Hi, we need a powered knee exoskeleton for the right leg, for our own walking studies on the treadmill. We'd build six a year and refit them between wearers. It straps to thigh and calf, follows the foot and adds torque at the knee: 17.4 N m at peak for a fraction of a second, 5 N m for a whole session, at 300 deg/s or more. The knee has to move clear of any stop from 5 to 105 degrees of flexion, and must never be pushed past straight. With the power off, the wearer must be able to swing it by hand. We need the true knee angle from the moment it's switched on, and a signal that tells us whether the foot is loaded.

Wearers are teenagers and adults: 380 to 480 mm from knee axis to ankle axis, upper thighs 550 to 620 mm round. Leave the ankle free for 30 degrees toes up, 45 down and 10 to either side. Keep it under 2 kg, and within 120 mm of the skin on the outer side so that hands swing past. Body weight goes through the shoe, but anything that ends up under the sole must take a 900 N step. Fingers will get near it, so leave 25 mm between the thigh and calf parts at full bend (ISO 13854) and keep openings to ISO 13857. It's used indoors and dry.

It plugs into our waist pack: 22.2 V at up to 20 A on an EC3 plug, and a five-pole signal connector with logic supply, CAN and a run line that the stop button opens. Our test shoes have their own 15 mm instep strap. We have a university workshop with CNC mills and lathes, gear cutting, grinding, sheet metal, welding, plastic and metal printing, composites and an electronics bench, and outside suppliers for casting, moulding and heat treatment.

---

## What the knee asks of the drive

The worst load is 17.4 N m at the knee. On a cuff 150 mm from the axis that is 17.4 / 0.15 = 116 N. If the drive sits on the outer side, the calf's centre lies about 85 mm inboard of its output bearing, so the same force also tilts that bearing with about 10 N m. Body weight stays in the shoe. Only a plate under the sole sees the 900 N step.

Free swing with the power off rules the gearing, because a rotor's inertia is felt at the knee multiplied by the ratio squared.

## Main choices

| Choice | Taken | Weighed against it | Why that loses |
|---|---|---|---|
| Ratio | 6:1, flat outer-rotor motor | Direct drive | The same motor gives 0.095 N m/A × 34 A = 3.2 N m |
| | | 50:1 | The same rotor feels 2,500 times its inertia, against 36 times |
| Place of the motor | At the knee | At the waist, with a cable | 17.4 N m on a 40 mm pulley radius is 435 N of cable pull; sheath friction stays when the power is off |
| Frame | Outer side only | Both sides | A second joint would run between the knees |
| Output bearing | One crossed roller, 40 × 51 × 5 | Two ball bearings 10 mm apart | 10 N m / 10 mm = 1,000 N on each, and a wider drive |
| Shank length | Rod in tube, and tube in clamp | Rod alone | It gives 100 mm, with nothing to spare |

## Fitting six to one behind a flat motor

The motor is a frameless 8108: 0.095 N m/A, 11 A lasting and 34 A peak. At an assumed 90% gear efficiency:

- peak: 0.095 × 34 × 6 × 0.9 = 17.4 N m
- lasting: 0.095 × 11 × 6 × 0.9 = 5.6 N m
- no-load speed: 22.2 V × 100 rpm/V / 6 = 370 rpm, or 2,220 deg/s

One planetary stage does it: sun 18 teeth, three planets of 36, fixed ring of 90. Module 0.5 lets the 51 mm ring slide in through the 55.5 mm bore inside the stator's seat. At module 0.6 the ring's root circle alone would be 0.6 × 92.5 = 55.5 mm.

Each planet pin carries 17.4 / 3 / 13.5 mm = 430 N, 4.5 mm above its seat. Even with no help from the carrier plate, that is 310 MPa in a hardened 4 mm pin. The pins are pressed into the carrier, and the plate slips over them with 0.03 mm of play. That play only works if the patterns agree, so each pattern is reamed in one set-up, to a position of 0.02 mm.

Six M4 screws on a 13 mm radius hold the arm, hub and carrier by friction: 6 × 2,500 N × 0.15 × 13 mm = 29 N m, with preload and friction assumed. Two dowels set the angle.

## Knowing the angle, and never passing straight

The rotor's magnet repeats every 360 / 6 = 60 degrees of knee, so it can't give the knee angle at power-on. A second, absolute ring on the output hub does.

Two horns of the hub land metal on metal on a wedge of the knee frame, at 0 and 120 degrees. A polyurethane disc stands 2.5 mm proud of each flank, 37 mm from the axis, and so meets the horn about 4 degrees early. Each disc lies in a round pocket whose mouth is narrower than the disc, and the guard's floor shuts it in. A printed drum encloses horns and discs, and the arm runs outside its smooth floor.

## Tubes, cuffs and length

Both main tubes are 16 × 1 mm. Their section modulus is 166 mm³, so the full 17.4 N m gives 105 MPa.

The rod slides 100 mm in the shank tube. At its shortest, its crank stands 2 mm below the collar, so the rest comes from the tube, which slides 30 mm up through its clamp. Knee to ankle runs from 369 to 499 mm.

Each cuff is a 3 mm ABS shell with a window, lined with 5 mm foam. Bonded 7075 stays carry the torque from the bands to the shell screws.

## A foot that follows and is not driven

Two passive hinges, one parallel to the knee and one front to back, let the stirrup follow the shoe. Disc springs add a little drag, so the plate stays set while the shoe is strapped on. The stops of the first lie beyond the wearer's own range, so that pointing the foot doesn't lever on the thin rod.

The plate's arch is 44 mm wide and 5 mm thick. It stands on the floor 36 and 40 mm from its middle, so 900 N gives 17 N m there, and 108 MPa of tension under the load sensor's recess.

## Pieces at six a year

Six legs justify no moulds. Simple leg forms and standard cutters do, apart from the ring gear's broach.

| Pieces | Material | Process and what it asks |
|---|---|---|
| Knee frame, shank clamp, cuff blocks, collar, ankle block, spacer | 6061-T6 | Milled; bores made before slitting |
| Drive housing, motor case | 6061-T6 | Turned, then milled; seats in line |
| Gear cover, guard posts | 6061-T6 | Turned |
| Carrier, output hub, rotor hub, retainer | 7075-T6 | Turned or milled |
| Knuckle, stirrup leaf | 7075-T6 | Milled, hinge holes reamed |
| Arm, carrier plate | 7075-T6 | Laser-cut; holes made on the mill |
| Sun shaft, planets | 16MnCr5 | Turned, hobbed, case-hardened, ground; run-out for the hob |
| Ring gear | 42CrMo4 | Turned from tempered bar, broached right through |
| Tubes, lower rod | 6061-T6 | Sawn; the rod bent and drilled |
| Stirrup | 6061-T4, aged to T6 | Laser-cut, bent soft, aged, milled |
| Shells, liners | ABS, foam | Cut flat and formed; no bulge along the leg |
| Stays | 7075-T6 | Cut flat, rolled |
| Straps, pad over the foot sensor | Webbing, polyurethane foam | Cut flat |
| Guard, its cover, board tray | PA12 | Printed from powder |
| Rod guide, block sleeve | Acetal | Turned |
| Boards | FR4 | Etched and soldered |

Motor, bearings, pins, springs, encoders, plugs and strap loops are bought.

## Wires across a moving knee

Driver, encoders and inertial sensor all sit on the thigh side, so only the foot sensor's 2 mm lead crosses the knee. It has a fold on the leg's side of the shank tube for the length setting and a loop behind the ankle. The signal cable runs inside the thigh tube and leaves sideways through a rubber bush. An open run line, or a rail above 27 V, turns the motor's transistors off.

## Building and refitting

1. Fit output bearing, retainer, ring gear and its pins to the housing, then the finished carrier, grease, gear cover, stator and rotor. Close the case and add the encoder board.
2. Press the stop discs into the frame and bolt the drive to it. Add the output hub, read head and guard.
3. Fit the thigh tube with its blocks, then the finished shank. Add tray, boards and plugs, and the cuffs last.

The cuff screws lie in holes of the liner, so a cuff comes off in one piece. A small cover on the guard opens onto the scale and the front stop disc.

## Check against the brief

The changes named from here on must come before release; the model that follows has none of them.

- Peak 17.4 N m: not shown, as the sum only just reaches it on a guessed 90%. The output has to be measured; if it falls short, the motor must be stronger. The thigh tube may also turn in its socket: three M3 screws at 0.8 N m press with about 4,000 N, and 4,000 × 0.15 × 16 mm = 9.6 N m against some 10 of tilt, so a pin must lock it. The thigh cuff should give about 5 mm, to be tested.
- 5 N m for a session: 5.6 N m on the motor's rating; heat in the case to be tested.
- 300 deg/s: met; the motor then makes 3 V of the 22.2, and the drive is limited to 1,500.
- 5 to 105 degrees clear of stops: met, 4 to 116. Fully straight means squeezing a disc.
- Not past straight: met for the motor's 17.4 N m, as horns and wedge bear 150. The tubes and cuffs are not sized for body weight on a stop, so no kneeling on the heels. The treadmill needs an overhead harness, set so that a stumbling wearer can't sink that far; its straps must clear the thigh cuff. The buyer has yet to agree to both.
- Free swing: no brake and a low ratio; drag to be tested.
- Angle at power-on: met, by the absolute ring.
- Foot signal: met only with the heel down. The plate lies under the ankle, so once the heel lifts, the ball of the foot carries the load unseen; a second sensor has to go there.
- 380 to 480 mm: met, 369 to 499.
- Thigh 550 to 620 mm: estimated 530 to 650, to be tested.
- Ankle: met up and down, 45 and 55; not yet sideways, though the stops leave 54 outward and 13 inward. The plate lies flat with its hinge 7 degrees inward, so an inward stop at 15 degrees would leave only 8 of the 10. The knuckle's stands at 20: 20 − 7 = 13, with 3 to spare for errors in the plate's bends. But the hinge stands 58 mm outside the plate's middle, so 10 degrees of tilt asks 58 × sin 10° = 10 mm of length. The clamped rod refuses it, and needs a free slide of 10 mm each way.
- Under 2 kg: the pieces sum to about 1.7 kg, before rod, tube and arm are made stronger; to be weighed.
- Within 120 mm of the skin: met, about 100 to the highest wires.
- 900 N step: met for strength, 108 MPa against a yield of 276; fatigue to be tested.
- 25 mm between thigh and calf parts: estimated 34 between the cuffs, to be measured. Missed at the drive: the arm's spacer passes the knee frame at 19 mm, the calf shell's top edge passes the guard at about 13 mm and, with the shank tube fully up, its end passes at 7.5 mm. Spacer, clamp and calf shell must start at least 58 + 25 = 83 mm from the axis, and the tube must lose 25 − 7.5 = 17.5 mm at its upper end. The clamp's grip, the shorter rod guide and the calf cuff's screw rows have to be worked out anew.
- ISO 13857: met; slots up to 4 mm wide need 2 mm of distance. The case slots are 2 mm wide with the rotor 2.5 mm behind; the guard's are 3 mm wide with the horns 10 mm behind.
- Waist pack and shoe strap: met; EC3 plug, 20 A fuse, five-pole socket, and the strap has its 17 mm slot in the plate.
- Six a year: met, with no moulds.
- Indoors and dry: met; there is no weather seal.

The thin rod is the weak spot. At full length, 100 N across its end gives 100 × 224 / 85 = 260 MPa, close to yield. The leg must therefore never be walked in without the shoe's strap. As a strap can come open, the side load of a step without it has to be measured on a dummy leg, and rod, shank tube, arm and output bearing made strong enough for it. A stronger rod alone won't do: with no help from the cuff, the tube yields at its clamp at 276 × 166 / 372 = 123 N, and the arm beside its window at 503 × (18 × 5² / 6) / 461 = 82 N. The plate also lifts the shoe by about 12 mm, so the left shoe needs as much under it, which is still to be asked of the buyer.

design.py (build123d, millimetres) builds the pieces and their assembly, and ends with product, the parts list, where each made piece names the folder of its shop programs. Part 1 of 4:

FILE: design.py
"""Powered knee exoskeleton, right leg: thigh cuff, 6:1 planetary knee drive, calf cuff, telescopic shank, passive ankle and foot plate.

Each link has its own frame: x toward the foot, y to the front, z outward from the leg, along the knee axis.
"""
from math import acos, cos, degrees, hypot, radians, sin, tan

from build123d import *


# ---------------------------------------------------------------- axes and pose
HELD = Pos(0, 0, 375.5) * Rot(143, -31, 3)
FLEXION, FLEXION_MAX = 32, 120  # enough for a low seat
KNEE_TO_ANKLE = 409
SHORTER, LONGER = 10, 90  # travel of the rod in the shank tube
TUBE_TRAVEL = 30  # the tube slides this far up through its clamp, so knee to ankle is 369 to 499
TOES_UP, TOES_DOWN = 45, 55  # more than an ankle does, so the wearer never loads the stop
TILT_OUT, TILT_IN = 47, 20  # the plate lies flat at 7 inward, which leaves the foot 54 outward and 13 inward
LEAD_IN, EDGE, SLIT = 0.5, 0.3, 1.5
PIN_PRESS, BEARING_PRESS, PLUG_GRIP, BOND_GAP = 0.025, 0.015, 0.02, 0.04
PITCH = {2: 0.4, 2.5: 0.45, 3: 0.5, 4: 0.7, 5: 0.8}
CLEAR = {2.5: 2.9, 3: 3.4, 4: 4.5, 5: 5.5}

# ---------------------------------------------------------------- planetary stage
MODULE, SUN_TEETH, PLANET_TEETH, RING_TEETH = 0.5, 18, 36, 90  # this module lets the ring pass through the stator's bore
RATIO = 1 + RING_TEETH / SUN_TEETH
BACKLASH, PLANETS, PLANET_W, SHIM_T = 0.04, 3, 8, 0.3
ORBIT = MODULE * (SUN_TEETH + PLANET_TEETH) / 2
PLANET_D, SUN_D = MODULE * (PLANET_TEETH + 2), MODULE * (SUN_TEETH + 2)
PLANET_ANGLES = [360 / PLANETS * k for k in range(PLANETS)]
POST_ANGLES = [a + 180 / PLANETS for a in PLANET_ANGLES]
GEAR_Z0, GEAR_Z1 = 25, 34
PIN_D, PIN_L, NEEDLE_D, NEEDLE_PRESS = 4, 18, 8, 0.012  # needle bearing HK0408 in an N6 bore, on an h6 pin
RING_D, RING_BORE, RING_Z0 = 51, 44.2, 24.5  # slid in by hand with retaining compound
RING_PIN_D, RING_PIN_L, RING_PIN_R, RING_PIN_SEAT = 3, 10, 26, 3.1  # keys in the seam, put in from above once the grooves line up
CARRIER_D, CARRIER_Z0, SPIGOT_D, JOURNAL_Z, CARRIER_POCKET, LIGHT_HOLE, LIGHT_DEPTH = 43, 10.2, 34, 16.5, 18, 5.5, 6
POST_D, POST_R, PLATE_RIM, PLATE_T, PLATE_BORE = 8, 15.5, 5, 3, 12
OUT_BORE, OUT_PITCH, OUT_D, OUT_W, OUT_Z = 40, 45, 51, 5, 18  # crossed roller bearing 40x51x5; it bears a tilt of 60 N m
OUT_JOURNAL, OUT_SEAT, LIP_BORE, OUT_NIP = OUT_BORE - 0.01, OUT_D + 0.015, 47, 0.1  # h5 and H7: both rings slip in and are clamped
FRONT_BORE, FRONT_D, FRONT_Z = 6, 13, 17  # bearing 686
REAR_BORE, REAR_D, REAR_Z, SMALL_W = 8, 16, 50, 5  # bearing 688
REAR_SEAT, PRELOAD_H = REAR_D + 0.01, 0.8  # H7: the rear bearing floats against a wave washer
NECK_D, HUB_Z0, SHAFT_Z1 = 7.5, 42, REAR_Z + SMALL_W
KEY_W, KEY_L, KEY_DEPTH, KEY_Z = 2, 6, 1.2, 45.5  # parallel key DIN 6885 A
KEY_SEAT = KEY_W - 0.015  # P9
MAGNET_D, MAGNET_T, MAGNET_Z = 6, 3, 54.5  # magnetised across its diameter; its seat only centres it, as steel round it shorts its field
ARM_BOLT_R, ARM_BOLTS, DOWEL_D, DOWEL_L, DOWEL_ANGLES = 13, 6, 3, 20, (60, 180)
PIN_PLAY, PIN_POSITION = 0.03, 0.02  # plate and arm slip over the carrier's pins; the holes of one pattern lie within this zone of each other
RETAINER_D, RETAINER_T, RETAINER_RIM, RETAINER_GAP, RETAINER_R, RETAINER_SCREWS, RETAINER_THREAD = 63.5, 2, 0.8, 0.25, 28.25, 6, 4.6
OUTPUT_D, OUTPUT_NECK, OUTPUT_FLOOR = 45, 36, 10  # the hub stays clear of the carrier's end, so its screws clamp the inner ring

# ---------------------------------------------------------------- motor and its housings
STATOR_D, STATOR_BORE, STATOR_Z0, STATOR_Z1, STATOR_SLOTS, END_TURN = 81, 60, 34.5, 42.5, 36, 2.5  # motor 8108
ROTOR_D, ROTOR_BORE, ROTOR_Z0, ROTOR_Z1, ROTOR_POLES, AIR_GAP = 88, 85, 34, 47.5, 42, 0.5
HUB_BOSS, DISC_Z0, DISC_Z1, DISC_HOLE, DISC_HOLE_R, DISC_HOLES = 15, 46, 48.5, 24, 27.5, 6
BODY_D, PILOT_D, SKIRT_BORE, CASE_BORE, PILOT_PLAY = 98, 97.5, 95, 92.5, 0.08
NOSE_Z, BACK_Z, FLOOR_Z, BARREL_D, GEAR_ROOM = OUT_Z + OUT_NIP, 19, 21, 61, 55.5
COVER_D, COVER_Z, COVER_T, COVER_PRESS, SEAL_D, SEAL_W = 57, 40, 1, 0.04, 21, 3  # shaft seal G 15x21x3
THERMISTOR_AT, THERMISTOR_SIZE = (36, 240), (4, 2.4, 1.6)  # radius and angle on the winding
SPLIT_Z, CASE_LIP, CASE_LUG_Z, LID_Z0, LID_Z1 = 39, 2, 48, 49.5, 51
CASE_RECESS = (40.5, 47.5)  # behind its lip the case is as thin as the housing's skirt
LUG_R, LUG_D, LUG_FILLET = 53.5, 8, 3.5
LUG_ANGLES = [8 + 45 * k for k in range(8)]
CASE_ANGLES = LUG_ANGLES[1::4]  # these two screws close the drive, the other six also hold it to the frame
MOUNT_ANGLES = [a for a in LUG_ANGLES if a not in CASE_ANGLES]
BACK_VENT_D, VENT_R, BACK_VENTS = 11, 39, 12  # these open into the guard
# The lid's slots run along the rotor's path, which is 2.5 behind them
VENT_W, VENT_RADII, VENT_STARTS, VENT_SPAN = 2, (35, 39, 43), range(40, 250, 31), 24
LEAD_HOLE, LEAD_ANGLE, LEAD_Z, GROMMET_BORE, GROMMET_D = 8, 255, 30.5, 5.5, 10.5
CASE_BOSS_D, CASE_BOSS_Z, CASE_BOSS_BORE = 21, 57, 14
ENCODER_Z, ENCODER_X0, ENCODER_X1, ENCODER_W, ENCODER_POST, BOARD_T = 59.5, -27, 43, 42, 6, 1.6
ENCODER_HOLES = [(x, y) for x in (-15, 19) for y in (-16, 16)]
PHASE_PAD, PHASE_AT, PHASE_TURN, PHASE_EARS = (7, 29, 3.5), (10, -35), 105, 11
TRACK_D, TRACK_W, BAND_T = 44, 5, 1  # absolute magnetic scale of the joint encoder
HEAD_ANGLE, HEAD_SIZE, HEAD_GAP, HEAD_SCREW_ANGLE, HEAD_EAR, HEAD_SLIDE = 66, (9, 19, 6), 0.4, 12, 2, 0.6  # set in its slots against a feeler gauge
TRACK_Z = OUT_Z - RETAINER_T - HEAD_SIZE[2] / 2  # middle of the scale and of its read head

# ---------------------------------------------------------------- knee frame, stops and guard
FRAME_R, FRAME_Z0, FRAME_Z1, FRAME_THREAD = 58, 18, 25, 8.2  # the threads go through the ring, but one ends in the wedge
RELIEF_W, RELIEF_DEPTH, RELIEFS = 5, 5.5, [(16, 17), (54, 36), (199, 25), (242, 27), (287, 27), (332, 13)]  # start and span
TUBE_D, TUBE_WALL, THIGH_Z, SHANK_Z = 16, 1, 13, 28
TUBE_BORE, TUBE_PLAY = TUBE_D - 2 * TUBE_WALL, 0.03
SOCKET_X0, SOCKET_X1, SOCKET_Y0, SOCKET_Y1, SOCKET_Z0, SOCKET_DEPTH, SOCKET_THROAT, SOCKET_FILLET = -93, -60, -11.5, 16, 2, 25, 8, 8
SOCKET_EXIT, SOCKET_EXIT_X, SLIT_SAW, SLIT_END = 6, -64, 50, -70  # the host cable leaves sideways, through a rubber bush
EXIT_BUSH_BORE, EXIT_BUSH_L, EXIT_BUSH_FLANGE = 4.6, 6, 8.5
LEDGE_Y, LEDGE_Z, SOCKET_SCREW_Y, SOCKET_SCREW_X = 8.5, 19, 12, (-88, -80, -72)
TRAY_SCREWS, TRAY_THREAD = [(-86, -8.5), (-71, -8.5)], 5.8
# Inside the guard, two horns of the output hub land on the flanks of a wedge of the frame, metal on metal, at 0 and at FLEXION_MAX. They bear 150 N m
WEDGE_HALF, WEDGE_TIP, WEDGE_FLANK, WEDGE_NECK, NECK_HALF, WEDGE_Z0, WEDGE_Z1 = 17, 28.5, 49, 53, 10, 4.5, 11.5
# A bumper lies in a round pocket of each flank, whose mouth is narrower than it, and the guard's floor shuts it in. It cushions the last 4 degrees
BUMPER_R, BUMPER_D, BUMPER_T, BUMPER_PROUD, BUMPER_GRIP, BUMPER_RELIEF = 37, 12, 5, 2.5, 0.1, 6  # the relief hole lets it bulge, and be pushed out
HORN_Z1, HORN_ROOT_R, HORN_FILLET = WEDGE_Z0 + BUMPER_T, 23, 3.5
HORN_CORNERS = [(0, 0, 0), (47.5, 0, 0.5), (47, 6, 2), (31, 11.5, 10), (6, 21, 0)]  # along the wedge's flank, beside it, radius
GUARD_R, GUARD_WALL, GUARD_Z, GUARD_GAP, GUARD_BOSS, GUARD_SCREWS = 57.5, 1.2, 2.7, 0.6, 7.6, (233, 353)  # its floor and back
GUARD_VENT, GUARD_VENTS, GUARD_NOTCH = (3, 8), [*range(200, 228, 7), *range(244, 345, 7)], (148, 5, 2.6)
APRON_Z, APRON_SPAN, STUD_R, STUD_D, STUD_ANGLES, STUD_EAR, STUD_Z = -6, (53, 105), 56, 10, (43, 115), 14, 5
HATCH_ANGLE, HATCH_Z, HATCH_SIZE, HATCH_SCREWS, HATCH_PAD, HATCH_WINDOW = 84, 3.5, (22, 17, 2), (16, 11), 5.5, (10, 6)
INSERT_HOLE, INSERT_DEPTH = 4, 6  # heat-set insert M3x4

# ---------------------------------------------------------------- thigh
THIGH_TUBE_L, HOST_L = 126, 22
THIGH_SHELL_Z, BLOCK_W, BLOCK_STEP, BLOCK_TOP, BLOCK_RIDGE, BLOCK_PINCH_Z, BLOCK_SCREW_Y = -2, 24, 19, 27, 16, 23.7, 7.5
BLOCK_BEVEL, BLOCK_THREAD = 2, 6.6
BLOCK_GROOVE = (8, 5)  # under the bore, so that the block closes easily
LOWER_BLOCK_X, LOWER_BLOCK_L, UPPER_BLOCK_X, UPPER_BLOCK_L = -126, 32, -168, 20
SLEEVE_D = 20
TRAY_Z0, TRAY_Z1, TRAY_X0, TRAY_X1, TRAY_W, TRAY_WALL, TRAY_WINDOW = 28, 30, -176, -61, 56, 2, (40, 38)
DRIVER_AT, DRIVER_L, DRIVER_W, DRIVER_PITCH, DRIVER_BOSS = (-106, 0, 38), 82, 50, (74, 42), 8
XH, PH = (2.5, 2.4, 5.8, 7), (2, 1.9, 4.5, 6)  # JST headers: pitch, length beyond the poles, width, height
DRIVER_SOCKETS = {"J3": (PH, 5, -9, 11.5), "J4": (XH, 8, 12.5, 19.5), "J5": (XH, 6, -9, 19.5), "J6": (XH, 4, 15, 11.5)}  # family, poles, x, y
SUPPLY_PADS, PHASE_PADS = [(-36.5, -2), (-36.5, -10)], [(x, -21) for x in (-12, 4, 20)]
ENCODER_SOCKET, FOOT_SOCKET, THERMISTOR_SOCKET = (-22.5, 0), (33, 2), (-4, -16)
IMU_AT, IMU_SIZE, IMU_PITCH, IMU_WALL, IMU_RIB = (-92, -19, 63), (26, 18), 20, 4, 2.5
FUSE_AT, FUSE_SIZE = (-166, -9, 42), (28, 12, 11)
SADDLE_AT, SADDLE_SIZE, END_WALL_Z = (-60, -19), (6, 10, 5.5), 48  # the phase leads are tied to this saddle
TIE_W, TIE_T, TUNNEL, TUNNEL_ROOF, SUPPLY_LEAD, PHASE_LEAD, FOOT_LEAD = 2.5, 1, (3, 1.6), 2, 2.8, 2.2, 2
SUPPLY_PLUG_AT = Pos(-191, -6, 54) * Rot(0, 28, 0)

# ---------------------------------------------------------------- shank
ARM_Z0, ARM_Z1, ARM_HUB, ARM_W, ARM_END = -3, 2, 21, 35, 130
ARM_WINDOWS = [(53, 48, 17), (104, 42, 6)]  # x, length, width
SPACER_X, SPACER_L, SPACER_T, CLAMP_W, SPACER_WALL, SPACER_BOSS, SPACER_FILLET = 77, 52, 15, 30, 2, 7, 2.8
SPACER_SCREWS, SPACER_EAR = [(SPACER_X + 2.5, y) for y in (-12, 12)], 6  # they keep the spacer in place while the clamp is slack
CLAMP_X, CLAMP_L, CLAMP_H, CLAMP_BEVEL, CLAMP_SINK = 82, 45, 22, 0.8, (6, 6.5)
CUFF_ROW, CUFF_PITCH, CUFF_ROWS, CUFF_SCREW_Y = 98, 13, 3, 7  # the calf cuff takes the upper two rows, or goes one down; the tube's stops go with it, so no row lies nearer the motor
ARM_ROWS = [(CUFF_ROW + CUFF_PITCH * k, y) for k in range(CUFF_ROWS) for y in (-CUFF_SCREW_Y, CUFF_SCREW_Y)]
CLAMP_SCREWS = [(CUFF_ROW + CUFF_PITCH * k, y) for k in (-0.5, CUFF_ROWS - 1.5) for y in (-11, 11)]  # the two behind close the slit
CLAMP_HOLE, CLAMP_HOLE_X, CLAMP_HOLE_Y, CLAMP_HOLE_DEPTHS, CLAMP_POCKET = 4.5, (3.5, 41.5), 11.5, (8, 19), (18, 5)  # lightening
COLLAR_X, COLLAR_L, COLLAR_H, COLLAR_Y0, COLLAR_Y1, COLLAR_EAR, COLLAR_EAR_T, COLLAR_STEM_Y = 243, 32, 22, -11, 8.5, 17.5, 14, -3
COLLAR_CUT_Y = 1  # a cross slit to here lets each screw close its own bore
COLLAR_SCREW_Y, COLLAR_SCREW_X, COLLAR_SHELL_Y, COLLAR_SHELL_X, COLLAR_EYE, COLLAR_BEVEL, COLLAR_THREAD = 13, (6, 26), -7, (5, 27), 16, 3, 7.2
SHANK_TUBE_X0, SHANK_TUBE_X1, TUBE_PLUG_L = 97, COLLAR_X + COLLAR_L / 2, 10
TIE_X, TIE_TURN = 209, 250
# The rod bears 170 N across its end as it is set here, and 100 N at full length. The wearer's weight goes through the shoe, not through the rod.
ROD_D, ROD_WALL, ROD_PLAY, ROD_END, CRANK_X, CRANK_ANGLE, CRANK_R, CRANK_OFFSET = 10, 2, 0.03, 396, 287, 11, 40, 11.5
GUIDE_X0, GUIDE_X1, GUIDE_D, GUIDE_FLOOR, GUIDE_PIN, GUIDE_PIN_AT = SHANK_TUBE_X0 + TUBE_PLUG_L + SHORTER, SHANK_TUBE_X1 - LONGER, TUBE_BORE - 0.3, 3, 3, 12
ROD_X = GUIDE_X0 + GUIDE_FLOOR
CRANK_RUN = (CRANK_OFFSET - 2 * CRANK_R * (1 - cos(radians(CRANK_ANGLE)))) / sin(radians(CRANK_ANGLE))
ROD_TAIL = ROD_END - CRANK_X - 2 * CRANK_R * sin(radians(CRANK_ANGLE)) - CRANK_RUN * cos(radians(CRANK_ANGLE))

# ---------------------------------------------------------------- ankle and foot
ANKLE_L, ANKLE_W, ANKLE_H, ANKLE_SCREW_X = 45, 22, 15, (-39, -29, -19)
ANKLE_TIE_X = (ANKLE_SCREW_X[0] + ANKLE_SCREW_X[1]) / 2
ANKLE_Z = SHANK_Z + CRANK_OFFSET - ANKLE_H / 2
PIVOT_D, PIVOT_L, BUSH_D, BUSH_L, BUSH_FLANGE, PIVOT_RECESS, THRUST_D, THRUST_T = 6, 12, 8, 8, 1, 13.5, 13, 1.5  # shoulder screw ISO 7379
# Disc springs DIN 2093, stacked in series so that their travel takes up wear: bore, outside, thickness, free and fitted height of one
ANKLE_DISC, ANKLE_DISCS = (6.2, 12.5, 0.35, 0.8, 0.5), 3  # C 12.5: squeezed 0.9 in all, 145 N, and still 120 N after 0.3 of wear
TILT_DISC, TILT_DISCS = (4.2, 8, 0.3, 0.55, 0.4), 5  # B 8: squeezed 0.75 in all, 100 N, and still 70 N after 0.3 of wear
PIVOT_FLOOR = PIVOT_L - BUSH_FLANGE - THRUST_T - ANKLE_DISCS * ANKLE_DISC[-1]
STOP_R, STOP_D, STOP_L, STOP_SEAT, STOP_SLOT, STOP_DEPTH = 8.5, 4, 12, 7, 4.2, 4.5
ANKLE_POCKET, ANKLE_POCKET_AT = (28, 3.4, 11), (-28, 7.9)  # lightening
KNUCKLE_W, KNUCKLE_H, KNUCKLE_TAIL, TILT_X, TILT_PIN, TILT_PLAY, NOSE_R, NOSE_PLAY = 12, 11, 12.5, 12.5, 4, 0.03, 5, 0.1
TILT_Z = ANKLE_Z - BUSH_FLANGE - KNUCKLE_H / 2
LEAF_L, LEAF_HEAD, LEAF_SEAT, LEAF_SCREW_X = 29, 9, 0.5, (15, 24)
# A washer sits in a seat in each flank of the knuckle, the rear one on a shim and the springs. Unsqueezed, it is still 0.85 deep in its seat
TILT_WASHER_D, TILT_WASHER_T, TILT_SEAT, TILT_GAP = 8, 2, 8.1, 0.4
TILT_SEAT_DEPTHS = (TILT_WASHER_T - TILT_GAP, TILT_WASHER_T - TILT_GAP + SHIM_T + TILT_DISCS * TILT_DISC[-1])  # front, rear
FORK_W, RAMP_L, RAMP_ANGLE = KNUCKLE_W + 2 * TILT_GAP, 2, 30  # the cheeks' ramps open to 15.1, and press the free stack of 13.55 home
STIRRUP_W, STIRRUP_T, STIRRUP_X, STIRRUP_CORNER, STIRRUP_BEND = 22, 5, 10, 6, 6.5
# Straights, and bends as (angle, inner radius). The heel is bent round, not sharp
STIRRUP_RUN = [54, (-102, STIRRUP_BEND), 20, (19, STIRRUP_BEND), 30, (19, STIRRUP_BEND), 20]
CROWN_W = 44
# The shoe's own instep strap, 15 wide, goes through this slot in the tip and round the upright. It stays with the shoe, and is left out
SHOE_SLOT, SHOE_SLOT_X = (17, 3), 11
# The film lies in a recess of the crown, under a puck of microcellular polyurethane that fills and seals it and stands 0.5 proud.
# The shoe then lands on the metal, so the film sees 0.4 MPa at most, and the recess's wall takes the shear
FILM_D, FILM_T, FILM_TAIL, PUCK_T, PUCK_PLAY, RECESS_D, RECESS_DEPTH = 18, 0.5, (5, 0.3), 1.5, 0.1, 19, 1.5
WELL_AT, WELL_D, WELL_DEPTH, LEAD_WAY_D, LEAD_WAY_DEPTH = (12, 135), 6, 3.4, 2.1, 2.25  # the potted terminal; its lead leaves by a hole on the neutral axis

# ---------------------------------------------------------------- cuffs
# A blank lies with u along the leg and v round it. Folds are (flat before it, skew, angle, outer radius); corners are (u, v, radius).
# The cuffs are draped over ruled leg forms, so they don't bulge along the leg
SHELL_T, LINER_T, LINER_LIP, SEAT_W = 3, 5, 1.5, 28
LINER_PORT = 9  # the shell screws lie sunk in these holes, so a cuff comes off with its liner
BUTT_U, BUTT_W = -112, 0.8  # the liner's ends butt at the far side of the window
THIGH_CUFF_AT, CALF_CUFF_AT = Pos(-66, -SEAT_W / 2, THIGH_SHELL_Z), Pos(262, -SEAT_W / 2, ARM_Z0)
# The rear wings slope away from the knee: fully bent, shells and liners stay 25 apart (ISO 13854)
THIGH_FOLDS = [(0, 0, 25, 45), (SEAT_W, 0, 53, 63), (7, -3, 58, 70), (7, -3, 70, 66)]
THIGH_RIM = [(1, -2, 14), (3, 42, 25), (-34, 106, 110), (-36, 169, 70), (8, 228, 29), (0, 259, 12), (-166, 276, 20), (-167, 160, 200), (-194, 30, 70), (-172, -48, 16),
             (-128, -48, 10), (-120, -22, 12), (-76, -22, 12), (-66, -33, 10), (-47, -33, 14)]
THIGH_WINDOW = [(-64, 54, 19), (-75, 121, 150), (-62, 227, 20), (-122, 230, 22), (-120, 139, 150), (-143, 45, 28)]
CALF_FOLDS = [(0, 0, 25, 35), (SEAT_W, 0, 54, 42), (7, -2, 48, 30), (7, -5, 46, 47), (7, -4, 44, 40)]
CALF_RIM = [(17, -44, 14), (14, 45, 25), (-24, 106, 60), (-20, 160, 80), (-8, 204, 12), (-177, 238, 14), (-183, 208, 16), (-154, 139, 45), (-157, 84, 90), (-195, 42, 19), (-192, -3, 16),
            (-147, -33, 16), (-128, -33, 12), (-118, -20, 14), (-70, -20, 14), (-56, -44, 12)]
CALF_WINDOW = [(-139, 41, 20), (-92, -2, 52), (-25, 23, 30), (-73, 105, 40), (-58, 184, 17), (-110, 189, 16), (-105, 103, 50)]
# A stay is bonded into each band, under the liner, and is held by the shell screws. At peak torque the thigh cuff gives 5 mm and its ABS sees 12 MPa
THIGH_STAY_T, CALF_STAY_T = 1.5, 1
LOWER_THIGH_STAY = [(-32, 1, 6), (-32, 55, 60), (-48, 170, 4), (-58, 170, 4), (-62, 55, 60), (-56, 1, 6)]
UPPER_THIGH_STAY = [(-84, 1, 6), (-84, 32, 10), (-138, 47, 20), (-138, 177, 4), (-148, 177, 4), (-168, 30, 35), (-108, 1, 20)]
UPPER_CALF_STAY = [(-143, 1, 6), (-141, 55, 30), (-123, 112, 4), (-133, 114, 4), (-168, 45, 40), (-171, 1, 6)]
LOWER_CALF_STAY = [(14, 1, 4), (14, 14, 10), (-39, 107, 4), (-48, 103, 4), (-20, 24, 12), (-50, 13, 4), (-50, 1, 4)]
THIGH_TABS, CALF_TABS = [(-21, 253), (-143, 265)], [(-139, 192), (-28, 190)]
OPEN_STRAP_RIVET, STRAP_RIVET_V, KNEE_RIVET_V = (-52, -23), -32, -22  # the upper calf strap is riveted nearer the seat
STRAP_W, STRAP_T, STRAP_END, RIVET_D, RIVET_HOLE, WASHER_T = 38, 1.5, 10, 4, 4.2, 0.8
LOOP_WIRE, LOOP_W, LOOP_SPAN, LOOP_CORNER, TAB_REACH = 2.5, 44, 16, 4, 14
EYE_R, EYE_SLOPE, EYE_HEEL, LAYER_GAP = 1.5, 25, 3, 0.05
STRAP_TAIL, HOOK_L, HOOK_T, HOOK_R = 40, 32, 1, 52  # a hook tab, sewn to the tail, grips the strap's own pile
THIGH_STRAP_SPARE = 110  # the upper thigh strap lets out from a girth of 530 to 650 on its full hook
OPEN_STRAP_TURN, OPEN_LOOP_TILT = 55, 70
POST_L, BINDING_HEAD = 5, (9, 1.2)  # binding screws hold the tabs

MIN_Z = (Align.CENTER, Align.CENTER, Align.MIN)
MAX_Z = (Align.CENTER, Align.CENTER, Align.MAX)
CORNER = (Align.MIN, Align.MIN, Align.MIN)
ALONG_X, ACROSS_X, UNDER = Rot(0, 90, 0), Plane.YZ.location, Rot(180, 0, 0)


# ================================================================ shared features
def polar(r, angle):
    return r * cos(radians(angle)), r * sin(radians(angle))


def round_about(r, angles, z=0):
    return [(*polar(r, a), z) for a in angles]


def chamfered(profile):
    """(radius, z) corners of a turned section, given as (diameter, z) or (diameter, z, chamfer)."""
    points = [Vector(p[0] / 2, p[1]) for p in profile]
    out = []
    for k, p in enumerate(points):
        size = profile[k][2] if len(profile[k]) > 2 else 0
        out += [p + (q - p).normalized() * size for q in (points[k - 1], points[(k + 1) % len(points)])] if size else [p]
    return [(p.X, p.Y) for p in out]


def section(profile):
    with BuildSketch(Plane.XZ) as sketch:
        with BuildLine():
            Polyline(chamfered(profile), close=True)
        make_face()
    return sketch.sketch


def turned(profile):
    with BuildPart() as part:
        revolve(section(profile), Axis.Z)
    return part.part


def ring(bore, d, z0, z1, edge=0):
    return [(bore, z0, edge), (d, z0, edge), (d, z1, edge), (bore, z1, edge)]


def hole(d, depth, lead_in=0):
    """Sinks a hole against z at the current locations."""
    Cylinder(d / 2, depth, align=MAX_Z, mode=Mode.SUBTRACT)
    if lead_in:
        Cone(d / 2, d / 2 + lead_in, lead_in, align=MAX_Z, mode=Mode.SUBTRACT)


def blind_thread(size, depth):
    """A thread of that depth, in a core hole that goes three pitches further."""
    hole(size, depth)
    hole(size - PITCH[size], depth + 3 * PITCH[size])


def sunk_d(size):
    """Countersink for ISO 10642."""
    return round(2.24 * size + 0.1, 1)


def countersunk(size, depth):
    hole(CLEAR[size], depth, (sunk_d(size) - CLEAR[size]) / 2)


def slab(x0, x1, y0, y1, z0, z1, mode=Mode.ADD):
    with Locations((x0, y0, z0)):
        Box(x1 - x0, y1 - y0, z1 - z0, align=CORNER, mode=mode)


def arc(r, start, span):
    return Edge.make_three_point_arc(*(polar(r, start + span * share) for share in (0, 0.5, 1)))


def sector(r0, r1, start, end):
    with BuildSketch() as sketch:
        with BuildLine():
            inner, outer = CenterArc((0, 0), r0, start, end - start), CenterArc((0, 0), r1, start, end - start)
            Line(inner @ 0, outer @ 0)
            Line(inner @ 1, outer @ 1)
        make_face()
    return sketch.sketch


def rounded_outline(corners):
    """A face from corners (x, y, radius)."""
    with BuildSketch() as sketch:
        with BuildLine():
            Polyline([c[:2] for c in corners], close=True)
        make_face()
        for x, y, radius in corners:
            if radius:
                fillet(sketch.vertices().sort_by_distance((x, y, 0))[0], radius)
    return sketch.sketch


def teeth(count, root, tip, thinner):
    """Outline of involute teeth at 20 degrees, the first one on +x."""
    pitch = MODULE * count / 2
    base = pitch * cos(radians(20))
    involute = lambda r: degrees(tan(acos(min(base / r, 1))) - acos(min(base / r, 1)))
    half = lambda r: 90 / count - degrees(thinner / 2 / pitch) + involute(pitch) - involute(r)
    start = max(root, base)
    radii = (start, (start + tip) / 2, tip)
    tooth = [Edge.make_three_point_arc(*(polar(r, side * half(r)) for r in radii)) for side in (-1, 1)]
    tooth += [Edge.make_line(polar(tip, -half(tip)), polar(tip, half(tip))), Edge.make_line(polar(root, half(root)), polar(root, 360 / count - half(root)))]
    if root < base:
        tooth += [Edge.make_line(polar(root, side * half(root)), polar(base, side * half(base))) for side in (-1, 1)]
    return Face(Wire([edge.rotate(Axis.Z, 360 / count * k) for k in range(count) for edge in tooth]))


def spur(count):
    return teeth(count, MODULE * (count / 2 - 1.25), MODULE * (count / 2 + 1), BACKLASH)


def ring_spaces():
    return Rot(0, 0, 180 / RING_TEETH) * teeth(RING_TEETH, RING_BORE / 2, MODULE * (RING_TEETH / 2 + 1.25), -BACKLASH)


def lugged():
    with BuildSketch() as sketch:
        Circle(BODY_D / 2)
        with PolarLocations(LUG_R - LUG_D / 2, len(LUG_ANGLES), LUG_ANGLES[0]):
            SlotOverall(2 * LUG_D, LUG_D)
        fillet([v for v in sketch.vertices() if abs(hypot(v.X, v.Y) - BODY_D / 2) < 0.01], LUG_FILLET)
    return sketch.sketch


def walk(run, thickness):
    """The place at the start of each straight and bend of a strip, and at its end. The strip lies on the +z side of x."""
    places = [Location()]
    for step in run:
        if isinstance(step, tuple):
            centre = step[1] + thickness if step[0] > 0 else -step[1]
            places.append(places[-1] * Pos(0, 0, centre) * Rot(0, -step[0], 0) * Pos(0, 0, -centre))
        else:
            places.append(places[-1] * Pos(step, 0, 0))
    return places


def side_view(run, thickness):
    places = walk(run, thickness)
    spot = lambda place, z: ((place * Pos(0, 0, z)).position.X, (place * Pos(0, 0, z)).position.Z)
    with BuildSketch(Plane.XZ) as sketch:
        with BuildLine():
            for step, start, end in zip(run, places, places[1:]):
                for z in (0, thickness):
                    if isinstance(step, tuple):
                        ThreePointArc(spot(start, z), spot(start * walk([(step[0] / 2, step[1])], thickness)[1], z), spot(end, z))
                    else:
                        Line(spot(start, z), spot(end, z))
            for place in (places[0], places[-1]):
                Line(spot(place, 0), spot(place, thickness))
        make_face()
    return sketch.sketch


# ================================================================ draping a blank over a leg form
def course(folds, depth):
    """For each fold, where it starts in the blank and on the form, for the layer at that depth under the shell's outside."""
    flat, bent, starts = [Location()], [Location()], []
    for gap, skew, angle, radius in folds:
        step = Pos(0, gap, 0) * Rot(0, 0, skew)
        starts.append((flat[-1] * step, bent[-1] * step))
        flat.append(starts[-1][0] * Pos(0, radians(angle) * (radius - depth), 0))
        bent.append(starts[-1][1] * Pos(0, 0, -radius) * Rot(-angle, 0, 0) * Pos(0, 0, radius))
    return [(flat[1].inverse() * a, bent[1].inverse() * b, *fold[2:]) for (a, b), fold in zip(starts, folds)]


def zone_of(zones, u, v):
    """The last fold that the point has reached, and the point as seen from that fold's start."""
    for zone in reversed(zones):
        p = (zone[0].inverse() * Pos(u, v)).position
        if p.Y > 0:
            break
    return zone, p


def on_form(zones, depth, u, v):
    """The place on the shell's outside over the point u, v of a layer's blank."""
    (_, start, angle, radius), p = zone_of(zones, u, v)
    wound = min(max(p.Y, 0), radians(angle) * (radius - depth))
    return start * Pos(p.X, 0, -radius) * Rot(-degrees(wound / (radius - depth)), 0, 0) * Pos(0, p.Y - wound, radius)


def on_shell(folds, u, v):
    return on_form(course(folds, SHELL_T / 2), SHELL_T / 2, u, v)


def shell_blank(rim, window):
    with BuildSketch() as sketch:
        add(rounded_outline(rim))
        add(rounded_outline(window), mode=Mode.SUBTRACT)
    return sketch.sketch


def liner_blank(folds, rim, window):
    """The shell's blank, shortened round each fold, with a lip all round."""
    depth = SHELL_T + LINER_T / 2
    outer, inner = course(folds, SHELL_T / 2), course(folds, depth)

    def shortened(u, v, corner):
        zone, p = zone_of(outer, u, v)
        angle, radius = zone[2:]
        turn = min(max(p.Y, 0) / (radius - SHELL_T / 2), radians(angle))
        q = (inner[[z is zone for z in outer].index(True)][0] * Pos(p.X, p.Y - turn * (depth - SHELL_T / 2))).position
        return q.X, q.Y, corner * 0.85

    with BuildSketch() as sketch:
        add(shell_blank([shortened(*c) for c in rim], [shortened(*c) for c in window]))
        offset(amount=LINER_LIP)
    return sketch.sketch


def draped(blank, folds, under, thickness, seat_u=-10, pitch=5):
    """The blank bent over the form, its outside that far under the shell's outside. It crosses the flat seat at seat_u."""
    depth, u0, u1, overhang = under + thickness / 2, -225, 30, 70
    zones = course(folds, depth)
    across = lambda place: Face(Wire.make_polygon([(place * Pos(u, 0, -z)).position for u, z in ((u0, under), (u1, under), (u1, under + thickness), (u0, under + thickness))]))
    ends = [start * Pos(0, 0, -radius) * Rot(-angle, 0, 0) * Pos(0, 0, radius) for _, start, angle, radius in zones]
    starts = [zone[1] for zone in zones]
    with BuildPart() as sheet:
        for _, start, angle, radius in zones:
            revolve(across(start), Axis((start * Pos(0, 0, -radius)).position, -start.x_axis.direction), angle)
        for a, b in zip([starts[0] * Pos(0, -overhang, 0), *ends], [*starts, ends[-1] * Pos(0, overhang, 0)]):
            flat = Face(Wire.make_polygon([(place * Pos(u, 0, -under)).position for place, u in ((a, u0), (a, u1), (b, u1), (b, u0))]))
            extrude(flat, thickness, dir=-a.z_axis.direction)
    solid = sheet.part.solid()
    for wire in (blank.face().outer_wire(), *blank.face().inner_wires()):
        count = round(wire.length / pitch)
        places = [on_form(zones, depth, *tuple(wire @ (k / count))[:2]) for k in range(count)]
        rails = [Edge.make_spline([(p * Pos(0, 0, -z)).position for p in places], periodic=True, parameters=list(range(count + 1))) for z in (under - 1, under + thickness + 1)]
        parts = solid.split(Face.make_surface_from_curves(*rails), keep=Keep.ALL)
        solid = next(s for s in parts if s.is_inside((seat_u, SEAT_W / 2, -depth)))
    return solid


def seat_holes(cuff_at, screws, travel=0):
    """(u, v, length) of holes, or of slots, in a cuff's seat."""
    return [(x - cuff_at.position.X, y - cuff_at.position.Y, travel) for x, y in screws]


def seat_cuts(ports, d):
    with BuildSketch() as sketch:
        for u, v, length in ports:
            with Locations((u, v)):
                SlotOverall(length + d, d) if length else Circle(d / 2)
    return sketch.sketch


THIGH_SHELL_SCREWS = [(x, y) for x in (LOWER_BLOCK_X + LOWER_BLOCK_L / 2, UPPER_BLOCK_X + UPPER_BLOCK_L / 2) for y in (-BLOCK_SCREW_Y, BLOCK_SCREW_Y)]
ARM_SHELL_SCREWS, COLLAR_SHELL_SCREWS = ARM_ROWS[:4], [(COLLAR_X + x, COLLAR_SHELL_Y) for x in COLLAR_SHELL_X]
THIGH_PORTS = seat_holes(THIGH_CUFF_AT, THIGH_SHELL_SCREWS)
COLLAR_SLOT = COLLAR_SHELL_X[1] - COLLAR_SHELL_X[0] + TUBE_TRAVEL - CLEAR[4] + 4  # the collar's two screws slide in it, and meet its ends
CALF_PORTS = seat_holes(CALF_CUFF_AT, ARM_SHELL_SCREWS) + seat_holes(CALF_CUFF_AT, [(COLLAR_X + (COLLAR_L - TUBE_TRAVEL) / 2, COLLAR_SHELL_Y)], COLLAR_SLOT)
STAYS = {"Lower thigh stay": (THIGH_FOLDS, LOWER_THIGH_STAY, THIGH_PORTS[:2], THIGH_STAY_T), "Upper thigh stay": (THIGH_FOLDS, UPPER_THIGH_STAY, THIGH_PORTS[2:], THIGH_STAY_T),
         "Upper calf stay": (CALF_FOLDS, UPPER_CALF_STAY, CALF_PORTS[:4], CALF_STAY_T), "Lower calf stay": (CALF_FOLDS, LOWER_CALF_STAY, CALF_PORTS[4:], CALF_STAY_T)}


# ================================================================ straps
def eye(gap):
    """Webbing turns round a bar and comes to lie that far from itself."""
    run = (EYE_R * (1 + cos(radians(EYE_SLOPE))) - (EYE_HEEL + STRAP_T) * (1 - cos(radians(EYE_SLOPE))) - gap) / sin(radians(EYE_SLOPE))
    return [(180 + EYE_SLOPE, EYE_R), run, (-EYE_SLOPE, EYE_HEEL)]


def tail(radius, spare=0):
    return [(degrees((STRAP_TAIL + spare) / radius), radius), 2 * STRAP_T]


def hook_place(run):
    """The hook tab's middle, on the curved tail of a strap."""
    angle, radius = run[-2]
    lift = HOOK_L ** 2 / 16 * (1 / radius - 1 / HOOK_R)
    return Pos(-STRAP_END, 0, 0) * walk([*run[:-2], (angle - degrees(HOOK_L / 2 / radius), radius)], STRAP_T)[-1] * Pos(0, 0, STRAP_T + lift)


EYE, HOOK_EYE = eye(LAYER_GAP), eye(HOOK_T + LAYER_GAP)
EYE_L, HOOK_EYE_L = (-walk(run, STRAP_T)[-1].position.X for run in (EYE, HOOK_EYE))
EYE_PLAY = EYE_R - LOOP_WIRE / 2
TAB_RUN = [STRAP_END + TAB_REACH, *EYE, STRAP_END + TAB_REACH - EYE_L]
OPEN_STRAP_RUN = [STRAP_END + 8, (80, 12), 50, (-65, 20), 65, *EYE, 58, *[(-step[0], step[1]) if isinstance(step, tuple) else step for step in EYE], 3, *tail(HOOK_R)]


def closed_strap(folds, tab_at, rivet_v=STRAP_RIVET_V, lying=0, spare=0):
    """From its rivet round the leg to the loop: its place, its run, its tab's place and its rivet in the blank."""
    tab, wing = on_shell(folds, *tab_at), on_shell(folds, 0, rivet_v)
    out, back = tab.z_axis.direction, wing.z_axis.direction
    across = back.cross(out).normalized()
    leave, arrive = back.cross(across), out.cross(across)
    leave, arrive = (d if d.Y < 0 else -d for d in (leave, arrive))
    wrap = 180 - leave.get_angle(arrive)
    bar = tab.position + arrive * (TAB_REACH + LOOP_SPAN + 2 * EYE_PLAY)
    straight = HOOK_EYE_L + 3 + lying
    tangent = bar + arrive * straight
    radius = (wing.position - tangent).dot(back) / (1 - out.dot(back))
    first = tangent + (back - out) * radius
    lead = (first - wing.position).dot(wing.y_axis.direction) / leave.dot(wing.y_axis.direction)
    rivet = first - leave * lead
    run = [STRAP_END + lead, (-wrap, radius), straight, *HOOK_EYE, 3 + lying, *tail(radius + STRAP_T + HOOK_T + LAYER_GAP, spare)]
    return Plane(rivet, leave, back).location, run, Plane(tab.position, arrive, out).location, ((rivet - wing.position).X, rivet_v)


THIGH_STRAP = closed_strap(THIGH_FOLDS, THIGH_TABS[1], spare=THIGH_STRAP_SPARE)
CALF_STRAPS = [closed_strap(CALF_FOLDS, CALF_TABS[0], KNEE_RIVET_V, lying=10), closed_strap(CALF_FOLDS, CALF_TABS[1])]
STRAP_RUNS = [OPEN_STRAP_RUN] + [strap[1] for strap in (THIGH_STRAP, *CALF_STRAPS)]
THIGH_RIVETS, CALF_RIVETS = [OPEN_STRAP_RIVET, THIGH_STRAP[3]] + THIGH_TABS, [s[3] for s in CALF_STRAPS] + CALF_TABS


def shell(folds, rim, window, ports, rivets):
    with BuildPart() as part:
        add(draped(shell_blank(rim, window), folds, 0, SHELL_T))
        extrude(seat_cuts(ports, CLEAR[4]), SHELL_T, dir=(0, 0, -1), mode=Mode.SUBTRACT)
        with Locations([on_shell(folds, *spot) * Pos(0, 0, 1) for spot in rivets]):
            hole(RIVET_HOLE, SHELL_T + 2)
    return part.part


def stay(folds, corners, ports, thickness):
    with BuildPart() as part:
        add(draped(rounded_outline(corners), folds, SHELL_T, thickness, seat_u=ports[0][0], pitch=2.5))
        extrude(seat_cuts(ports, CLEAR[4]), SHELL_T + thickness, dir=(0, 0, -1), mode=Mode.SUBTRACT)
    return part.part


def liner(folds, rim, window, ports):
    with BuildPart() as part:
        add(draped(liner_blank(folds, rim, window), folds, SHELL_T, LINER_T))
        extrude(seat_cuts(ports, LINER_PORT), SHELL_T + LINER_T, dir=(0, 0, -1), mode=Mode.SUBTRACT)
        _, start, angle, radius = course(folds, SHELL_T)[-1]
        with Locations(start * Pos(BUTT_U, 0, -radius) * Rot(-angle, 0, 0) * Pos(0, -0.6 * radius * sin(radians(angle)), radius)):
            Box(BUTT_W, 90, 30, align=(Align.CENTER, Align.MIN, Align.MAX), mode=Mode.SUBTRACT)
    return part.part


def webbing(run):
    with BuildPart() as part:
        extrude(Pos(-STRAP_END, 0, 0) * side_view(run, STRAP_T), STRAP_W / 2, both=True)
        with Locations((0, 0, 3 * STRAP_T)):
            hole(RIVET_HOLE, 3 * STRAP_T)
    return part.part


def make_thigh_shell():
    return shell(THIGH_FOLDS, THIGH_RIM, THIGH_WINDOW, THIGH_PORTS, THIGH_RIVETS)


def make_calf_shell():
    return shell(CALF_FOLDS, CALF_RIM, CALF_WINDOW, CALF_PORTS, CALF_RIVETS)


def make_lower_thigh_stay():
    return stay(*STAYS["Lower thigh stay"])


def make_upper_thigh_stay():
    return stay(*STAYS["Upper thigh stay"])


def make_upper_calf_stay():
    return stay(*STAYS["Upper calf stay"])


def make_lower_calf_stay():
    return stay(*STAYS["Lower calf stay"])


def make_thigh_liner():
    return liner(THIGH_FOLDS, THIGH_RIM, THIGH_WINDOW, THIGH_PORTS)


def make_calf_liner():
    return liner(CALF_FOLDS, CALF_RIM, CALF_WINDOW, CALF_PORTS)


def make_lower_thigh_strap():
    return webbing(OPEN_STRAP_RUN)


def make_upper_thigh_strap():
    return webbing(THIGH_STRAP[1])


def make_upper_calf_strap():
    return webbing(CALF_STRAPS[0][1])


def make_lower_calf_strap():
    return webbing(CALF_STRAPS[1][1])


# ================================================================ knee drive
LUG_TIP_D, LID_D, STATOR_SEAT = 2 * LUG_R + LUG_D, BODY_D - 1, STATOR_BORE - 0.06
HOUSING_PROFILE = [(OUT_SEAT, NOSE_Z, EDGE), (BARREL_D, NOSE_Z, 0.2), (BARREL_D, BACK_Z), (PILOT_D - PILOT_PLAY, BACK_Z, LEAD_IN), (PILOT_D - PILOT_PLAY, FRAME_Z1),
                   (LUG_TIP_D + 1, FRAME_Z1), (LUG_TIP_D + 1, SPLIT_Z), (STATOR_SEAT, SPLIT_Z), (STATOR_SEAT, STATOR_Z1, LEAD_IN),
                   (COVER_D, STATOR_Z1, EDGE), (COVER_D, COVER_Z), (GEAR_ROOM, COVER_Z), (GEAR_ROOM, GEAR_Z1), (RING_D, GEAR_Z1, LEAD_IN), (RING_D, RING_Z0),
                   (LIP_BORE, RING_Z0), (LIP_BORE, OUT_Z + OUT_W), (OUT_SEAT, OUT_Z + OUT_W)]
RETAINER_ANGLES = [HEAD_ANGLE + 360 / RETAINER_SCREWS * (k + 0.5) for k in range(RETAINER_SCREWS)]
HEAD_ANGLES = [HEAD_ANGLE - HEAD_SCREW_ANGLE, HEAD_ANGLE + HEAD_SCREW_ANGLE]


def make_drive_housing():
    with BuildPart() as part:
        revolve(section([(0, NOSE_Z), *HOUSING_PROFILE[1:5], (0, FRAME_Z1)]), Axis.Z)
        extrude(Pos(0, 0, FRAME_Z1) * lugged(), SPLIT_Z - FRAME_Z1)
        revolve(section([(0, SPLIT_Z), *HOUSING_PROFILE[7:9], (0, STATOR_Z1)]), Axis.Z)
        revolve(section([(OUT_SEAT, NOSE_Z + EDGE), (OUT_SEAT + 2 * EDGE, NOSE_Z), (0, NOSE_Z), (0, STATOR_Z1), (COVER_D + 2 * EDGE, STATOR_Z1), (COVER_D, STATOR_Z1 - EDGE), *HOUSING_PROFILE[10:]]), Axis.Z, mode=Mode.SUBTRACT)
        revolve(section([(BARREL_D, FLOOR_Z), (SKIRT_BORE, FLOOR_Z), (SKIRT_BORE, SPLIT_Z), (STATOR_SEAT, SPLIT_Z), (STATOR_SEAT, STATOR_Z0), (BARREL_D, STATOR_Z0)]), Axis.Z, mode=Mode.SUBTRACT)
        with Locations(Pos(0, 0, FLOOR_Z)), PolarLocations(VENT_R, BACK_VENTS):
            hole(BACK_VENT_D, FLOOR_Z - BACK_Z)
        with Locations(round_about(RING_PIN_R, POST_ANGLES, GEAR_Z1)):
            hole(RING_PIN_SEAT, GEAR_Z1 - RING_Z0)
        with Locations([Pos(p) * UNDER for p in round_about(RETAINER_R, RETAINER_ANGLES + HEAD_ANGLES, NOSE_Z)]):
            blind_thread(2.5, RETAINER_THREAD)
        for angles, d in ((MOUNT_ANGLES, CLEAR[3]), (CASE_ANGLES, 3)):
            with Locations(round_about(LUG_R, angles, SPLIT_Z)):
                hole(d, SPLIT_Z - FRAME_Z1)
        with Locations(Rot(0, 0, LEAD_ANGLE) * Pos(BODY_D / 2, 0, LEAD_Z) * ALONG_X):
            hole(LEAD_HOLE, 4)
    return part.part

CASE_PROFILE = [(CASE_BORE, SPLIT_Z - CASE_LIP), (SKIRT_BORE - PILOT_PLAY, SPLIT_Z - CASE_LIP, EDGE), (SKIRT_BORE - PILOT_PLAY, SPLIT_Z), (LUG_TIP_D + 1, SPLIT_Z),
                (LUG_TIP_D + 1, ENCODER_Z), (CASE_BOSS_BORE, ENCODER_Z), (CASE_BOSS_BORE, REAR_Z + SMALL_W + PRELOAD_H), (REAR_SEAT, REAR_Z + SMALL_W + PRELOAD_H), (REAR_SEAT, LID_Z0, EDGE), (CASE_BORE, LID_Z0)]
PHASE_PLACE = Pos(*PHASE_AT, LID_Z1 + PHASE_PAD[2]) * Rot(0, 0, PHASE_TURN - 90)
PHASE_SCREWS = [PHASE_PLACE * Pos(x, 0) for x in (-PHASE_EARS, PHASE_EARS)]


def lid_vents():
    return [arc(r, start, VENT_SPAN) for r in VENT_RADII for start in VENT_STARTS]


def make_motor_case():
    with BuildPart() as part:
        revolve(section([(0, SPLIT_Z - CASE_LIP), *CASE_PROFILE[1:3], (0, SPLIT_Z)]), Axis.Z)
        extrude(Pos(0, 0, SPLIT_Z) * lugged(), CASE_LUG_Z - SPLIT_Z)
        with Locations((0, 0, CASE_LUG_Z)):
            Cylinder(LID_D / 2, LID_Z1 - CASE_LUG_Z, align=MIN_Z)
            Cylinder(CASE_BOSS_D / 2, CASE_BOSS_Z - CASE_LUG_Z, align=MIN_Z)
            with Locations(ENCODER_HOLES):
                Cylinder(ENCODER_POST / 2, ENCODER_Z - CASE_LUG_Z, align=MIN_Z)
        with BuildSketch(PHASE_PLACE):
            SlotOverall(PHASE_PAD[1], PHASE_PAD[0])
        extrude(amount=-PHASE_PAD[2])
        revolve(section([CASE_PROFILE[0], (0, SPLIT_Z - CASE_LIP), (0, ENCODER_Z), *CASE_PROFILE[5:]]), Axis.Z, mode=Mode.SUBTRACT)
        revolve(section(ring(ROTOR_D, SKIRT_BORE, *CASE_RECESS)), Axis.Z, mode=Mode.SUBTRACT)
        with Locations(round_about(LUG_R, LUG_ANGLES, CASE_LUG_Z)):
            hole(CLEAR[3], CASE_LUG_Z - SPLIT_Z)
        with BuildSketch(Plane.XY.offset(LID_Z0)):
            for line in lid_vents():
                SlotArc(line, VENT_W)
        extrude(amount=LID_Z1 - LID_Z0, mode=Mode.SUBTRACT)
        with Locations([(x, y, ENCODER_Z) for x, y in ENCODER_HOLES]):
            hole(2.5, ENCODER_Z - LID_Z0)
        with Locations(PHASE_SCREWS):
            hole(2.5, PHASE_PAD[2] + LID_Z1 - LID_Z0)
    return part.part


RING_PROFILE = [(RING_BORE, RING_Z0), (RING_D - BOND_GAP, RING_Z0, LEAD_IN), (RING_D - BOND_GAP, GEAR_Z1, EDGE), (RING_BORE, GEAR_Z1, LEAD_IN)]


def make_ring_gear():
    with BuildPart() as part:
        revolve(section([(0, RING_Z0), *RING_PROFILE[1:3], (0, GEAR_Z1)]), Axis.Z)
        with Locations((0, 0, GEAR_Z1)):
            hole(RING_BORE - 1, GEAR_Z1 - RING_Z0, 0.5 + LEAD_IN)
        extrude(ring_spaces(), GEAR_Z1, dir=(0, 0, 1), mode=Mode.SUBTRACT)
        with Locations(round_about(RING_PIN_R, POST_ANGLES, GEAR_Z1)):
            hole(RING_PIN_SEAT, GEAR_Z1 - RING_Z0)
    return part.part


PLANET_BORE = NEEDLE_D - NEEDLE_PRESS
PLANET_PROFILE = ring(PLANET_BORE, PLANET_D, 0, PLANET_W, EDGE)


def make_planet():
    with BuildPart() as part:
        extrude(spur(PLANET_TEETH), PLANET_W, dir=(0, 0, 1))
        revolve(section([(d + 1, z, edge + 0.5) if d == PLANET_D else (d, z, edge) for d, z, edge in PLANET_PROFILE]), Axis.Z, mode=Mode.INTERSECT)
    return part.part


FRONT_JOURNAL, REAR_JOURNAL = FRONT_BORE + 0.006, REAR_BORE + 0.006  # k5
SUN_PROFILE = [(0, FRONT_Z), (FRONT_JOURNAL, FRONT_Z, LEAD_IN), (FRONT_JOURNAL, FRONT_Z + SMALL_W), (NECK_D, FRONT_Z + SMALL_W), (NECK_D, GEAR_Z0), (SUN_D, GEAR_Z0), (SUN_D, GEAR_Z1),
               (NECK_D, GEAR_Z1), (NECK_D, HUB_Z0 - 1.5), (SUN_D, HUB_Z0 - 1.5), (SUN_D, HUB_Z0), (REAR_JOURNAL, HUB_Z0), (REAR_JOURNAL, SHAFT_Z1, EDGE), (0, SHAFT_Z1)]
MAGNET_SEAT = MAGNET_D + 0.1


def make_sun_shaft():
    with BuildPart() as part:
        revolve(section([p for p in SUN_PROFILE if p[1] not in (GEAR_Z0, GEAR_Z1)]), Axis.Z)
        extrude(Pos(0, 0, GEAR_Z0) * spur(SUN_TEETH), GEAR_Z1 - GEAR_Z0, dir=(0, 0, 1))
        with BuildSketch(Plane.YZ.offset(REAR_BORE / 2 - KEY_DEPTH)):
            with Locations((0, KEY_Z)):
                SlotOverall(KEY_L, KEY_SEAT, rotation=90)
        extrude(amount=KEY_W, mode=Mode.SUBTRACT)
        with Locations((0, 0, SHAFT_Z1)):
            hole(MAGNET_SEAT, SHAFT_Z1 - MAGNET_Z)
    return part.part


HUB_PROFILE = [(REAR_BORE - BEARING_PRESS, HUB_Z0, LEAD_IN), (HUB_BOSS, HUB_Z0, LEAD_IN), (HUB_BOSS, DISC_Z0), (ROTOR_BORE - 0.06, DISC_Z0, EDGE), (ROTOR_BORE - 0.06, ROTOR_Z1), (ROTOR_D, ROTOR_Z1),
               (ROTOR_D, DISC_Z1, 0.2), (10.5, DISC_Z1), (10.5, REAR_Z), (REAR_BORE - BEARING_PRESS, REAR_Z)]
KEYWAY_TO = REAR_BORE / 2 + 0.9


def make_rotor_hub():
    with BuildPart() as part:
        revolve(section(HUB_PROFILE), Axis.Z)
        with Locations(Pos(0, 0, DISC_Z1)), PolarLocations(DISC_HOLE_R, DISC_HOLES):
            hole(DISC_HOLE, DISC_Z1 - DISC_Z0)
        slab(0, KEYWAY_TO, -KEY_W / 2, KEY_W / 2, HUB_Z0, REAR_Z, Mode.SUBTRACT)
    return part.part


FRONT_SEAT = FRONT_D + 0.02  # only the inner ring is tight; the outer one is bonded
CARRIER_PROFILE = [(CARRIER_POCKET, CARRIER_Z0, EDGE), (SPIGOT_D, CARRIER_Z0, EDGE), (SPIGOT_D, JOURNAL_Z), (OUT_JOURNAL, JOURNAL_Z, EDGE), (OUT_JOURNAL, OUT_Z + OUT_W), (CARRIER_D, OUT_Z + OUT_W, 0.2),
                   (CARRIER_D, GEAR_Z1), (FRONT_SEAT, GEAR_Z1), (FRONT_SEAT, FRONT_Z), (FRONT_D - 2, FRONT_Z), (FRONT_D - 2, FRONT_Z - 2), (CARRIER_POCKET, FRONT_Z - 2)]
PIN_Z = GEAR_Z1 + PLATE_T - PIN_L
ARM_BOLT_ANGLES = [360 / ARM_BOLTS * (k + 0.5) for k in range(ARM_BOLTS)]
LIGHT_ANGLES = [a - 180 / ARM_BOLTS for a in ARM_BOLT_ANGLES if a - 180 / ARM_BOLTS not in DOWEL_ANGLES]
ARM_THREAD, POST_THREAD, DOWEL_DEPTH = 8, 6, ARM_Z0 + DOWEL_L - CARRIER_Z0


def make_carrier():
    with BuildPart() as part:
        revolve(section(CARRIER_PROFILE), Axis.Z)
        with BuildSketch(Plane.XY.offset(GEAR_Z0)):
            Circle(CARRIER_D)
            with Locations([polar(POST_R, a) for a in POST_ANGLES]):
                Circle(POST_D / 2, mode=Mode.SUBTRACT)
        extrude(amount=GEAR_Z1 - GEAR_Z0, mode=Mode.SUBTRACT)
        with Locations((0, 0, GEAR_Z0)):
            hole(FRONT_SEAT, 1, EDGE)
        with Locations(round_about(ORBIT, PLANET_ANGLES, GEAR_Z0)):
            hole(PIN_D - PIN_PRESS, GEAR_Z0 - PIN_Z + 1, EDGE)
        with Locations(round_about(POST_R, POST_ANGLES, GEAR_Z1)):
            blind_thread(3, POST_THREAD)
        with Locations([Pos(p) * UNDER for p in round_about(ARM_BOLT_R, ARM_BOLT_ANGLES, CARRIER_Z0)]):
            blind_thread(4, ARM_THREAD)
        with Locations([Pos(p) * UNDER for p in round_about(ARM_BOLT_R, DOWEL_ANGLES, CARRIER_Z0)]):
            hole(DOWEL_D - PIN_PRESS, DOWEL_DEPTH + 1, EDGE)
        with Locations([Pos(p) * UNDER for p in round_about(ARM_BOLT_R, LIGHT_ANGLES, CARRIER_Z0)]):
            hole(LIGHT_HOLE, LIGHT_DEPTH)
    return part.part


def make_carrier_plate():
    with BuildPart() as part:
        with BuildSketch():
            add(rounded_outline([(*polar(r + PLATE_RIM, a), POST_D / 2) for pair in zip(PLANET_ANGLES, POST_ANGLES) for r, a in zip((ORBIT, POST_R), pair)]))
            Circle(PLATE_BORE / 2, mode=Mode.SUBTRACT)
        extrude(amount=PLATE_T)
        for r, angles, d in ((ORBIT, PLANET_ANGLES, PIN_D + PIN_PLAY), (POST_R, POST_ANGLES, CLEAR[3])):
            with Locations(round_about(r, angles, PLATE_T)):
                hole(d, PLATE_T)
    return part.part


# its bore runs close round the hub, and keeps the grease in
RETAINER_Z, RETAINER_BORE, RETAINER_PILOT = OUT_Z - RETAINER_T, TRACK_D + 2 * RETAINER_GAP, BARREL_D + 0.05
RETAINER_PROFILE = [(RETAINER_BORE, RETAINER_Z), (RETAINER_D, RETAINER_Z, EDGE), (RETAINER_D, OUT_Z + RETAINER_RIM), (RETAINER_PILOT, OUT_Z + RETAINER_RIM, 0.2), (RETAINER_PILOT, OUT_Z),
                    (LIP_BORE, OUT_Z), (LIP_BORE, OUT_Z - 0.5), (RETAINER_BORE, OUT_Z - 0.5)]


def make_bearing_retainer():
    with BuildPart() as part:
        revolve(section(RETAINER_PROFILE), Axis.Z)
        with Locations(round_about(RETAINER_R, RETAINER_ANGLES + HEAD_ANGLES, OUT_Z)):
            hole(CLEAR[2.5], RETAINER_T)
    return part.part


COVER_BORE, COVER_RIM, SEAL_BOSS = HUB_BOSS + 1, COVER_D - 3, SEAL_D + 3
COVER_PROFILE = [(COVER_BORE, STATOR_Z1 - COVER_T), (COVER_RIM, STATOR_Z1 - COVER_T), (COVER_RIM, COVER_Z), (COVER_D + COVER_PRESS, COVER_Z, EDGE), (COVER_D + COVER_PRESS, STATOR_Z1),
                 (SEAL_BOSS, STATOR_Z1), (SEAL_BOSS, STATOR_Z1 + SEAL_W), (SEAL_D, STATOR_Z1 + SEAL_W, EDGE), (SEAL_D, STATOR_Z1), (COVER_BORE, STATOR_Z1)]


def make_gear_cover():
    return turned(COVER_PROFILE)
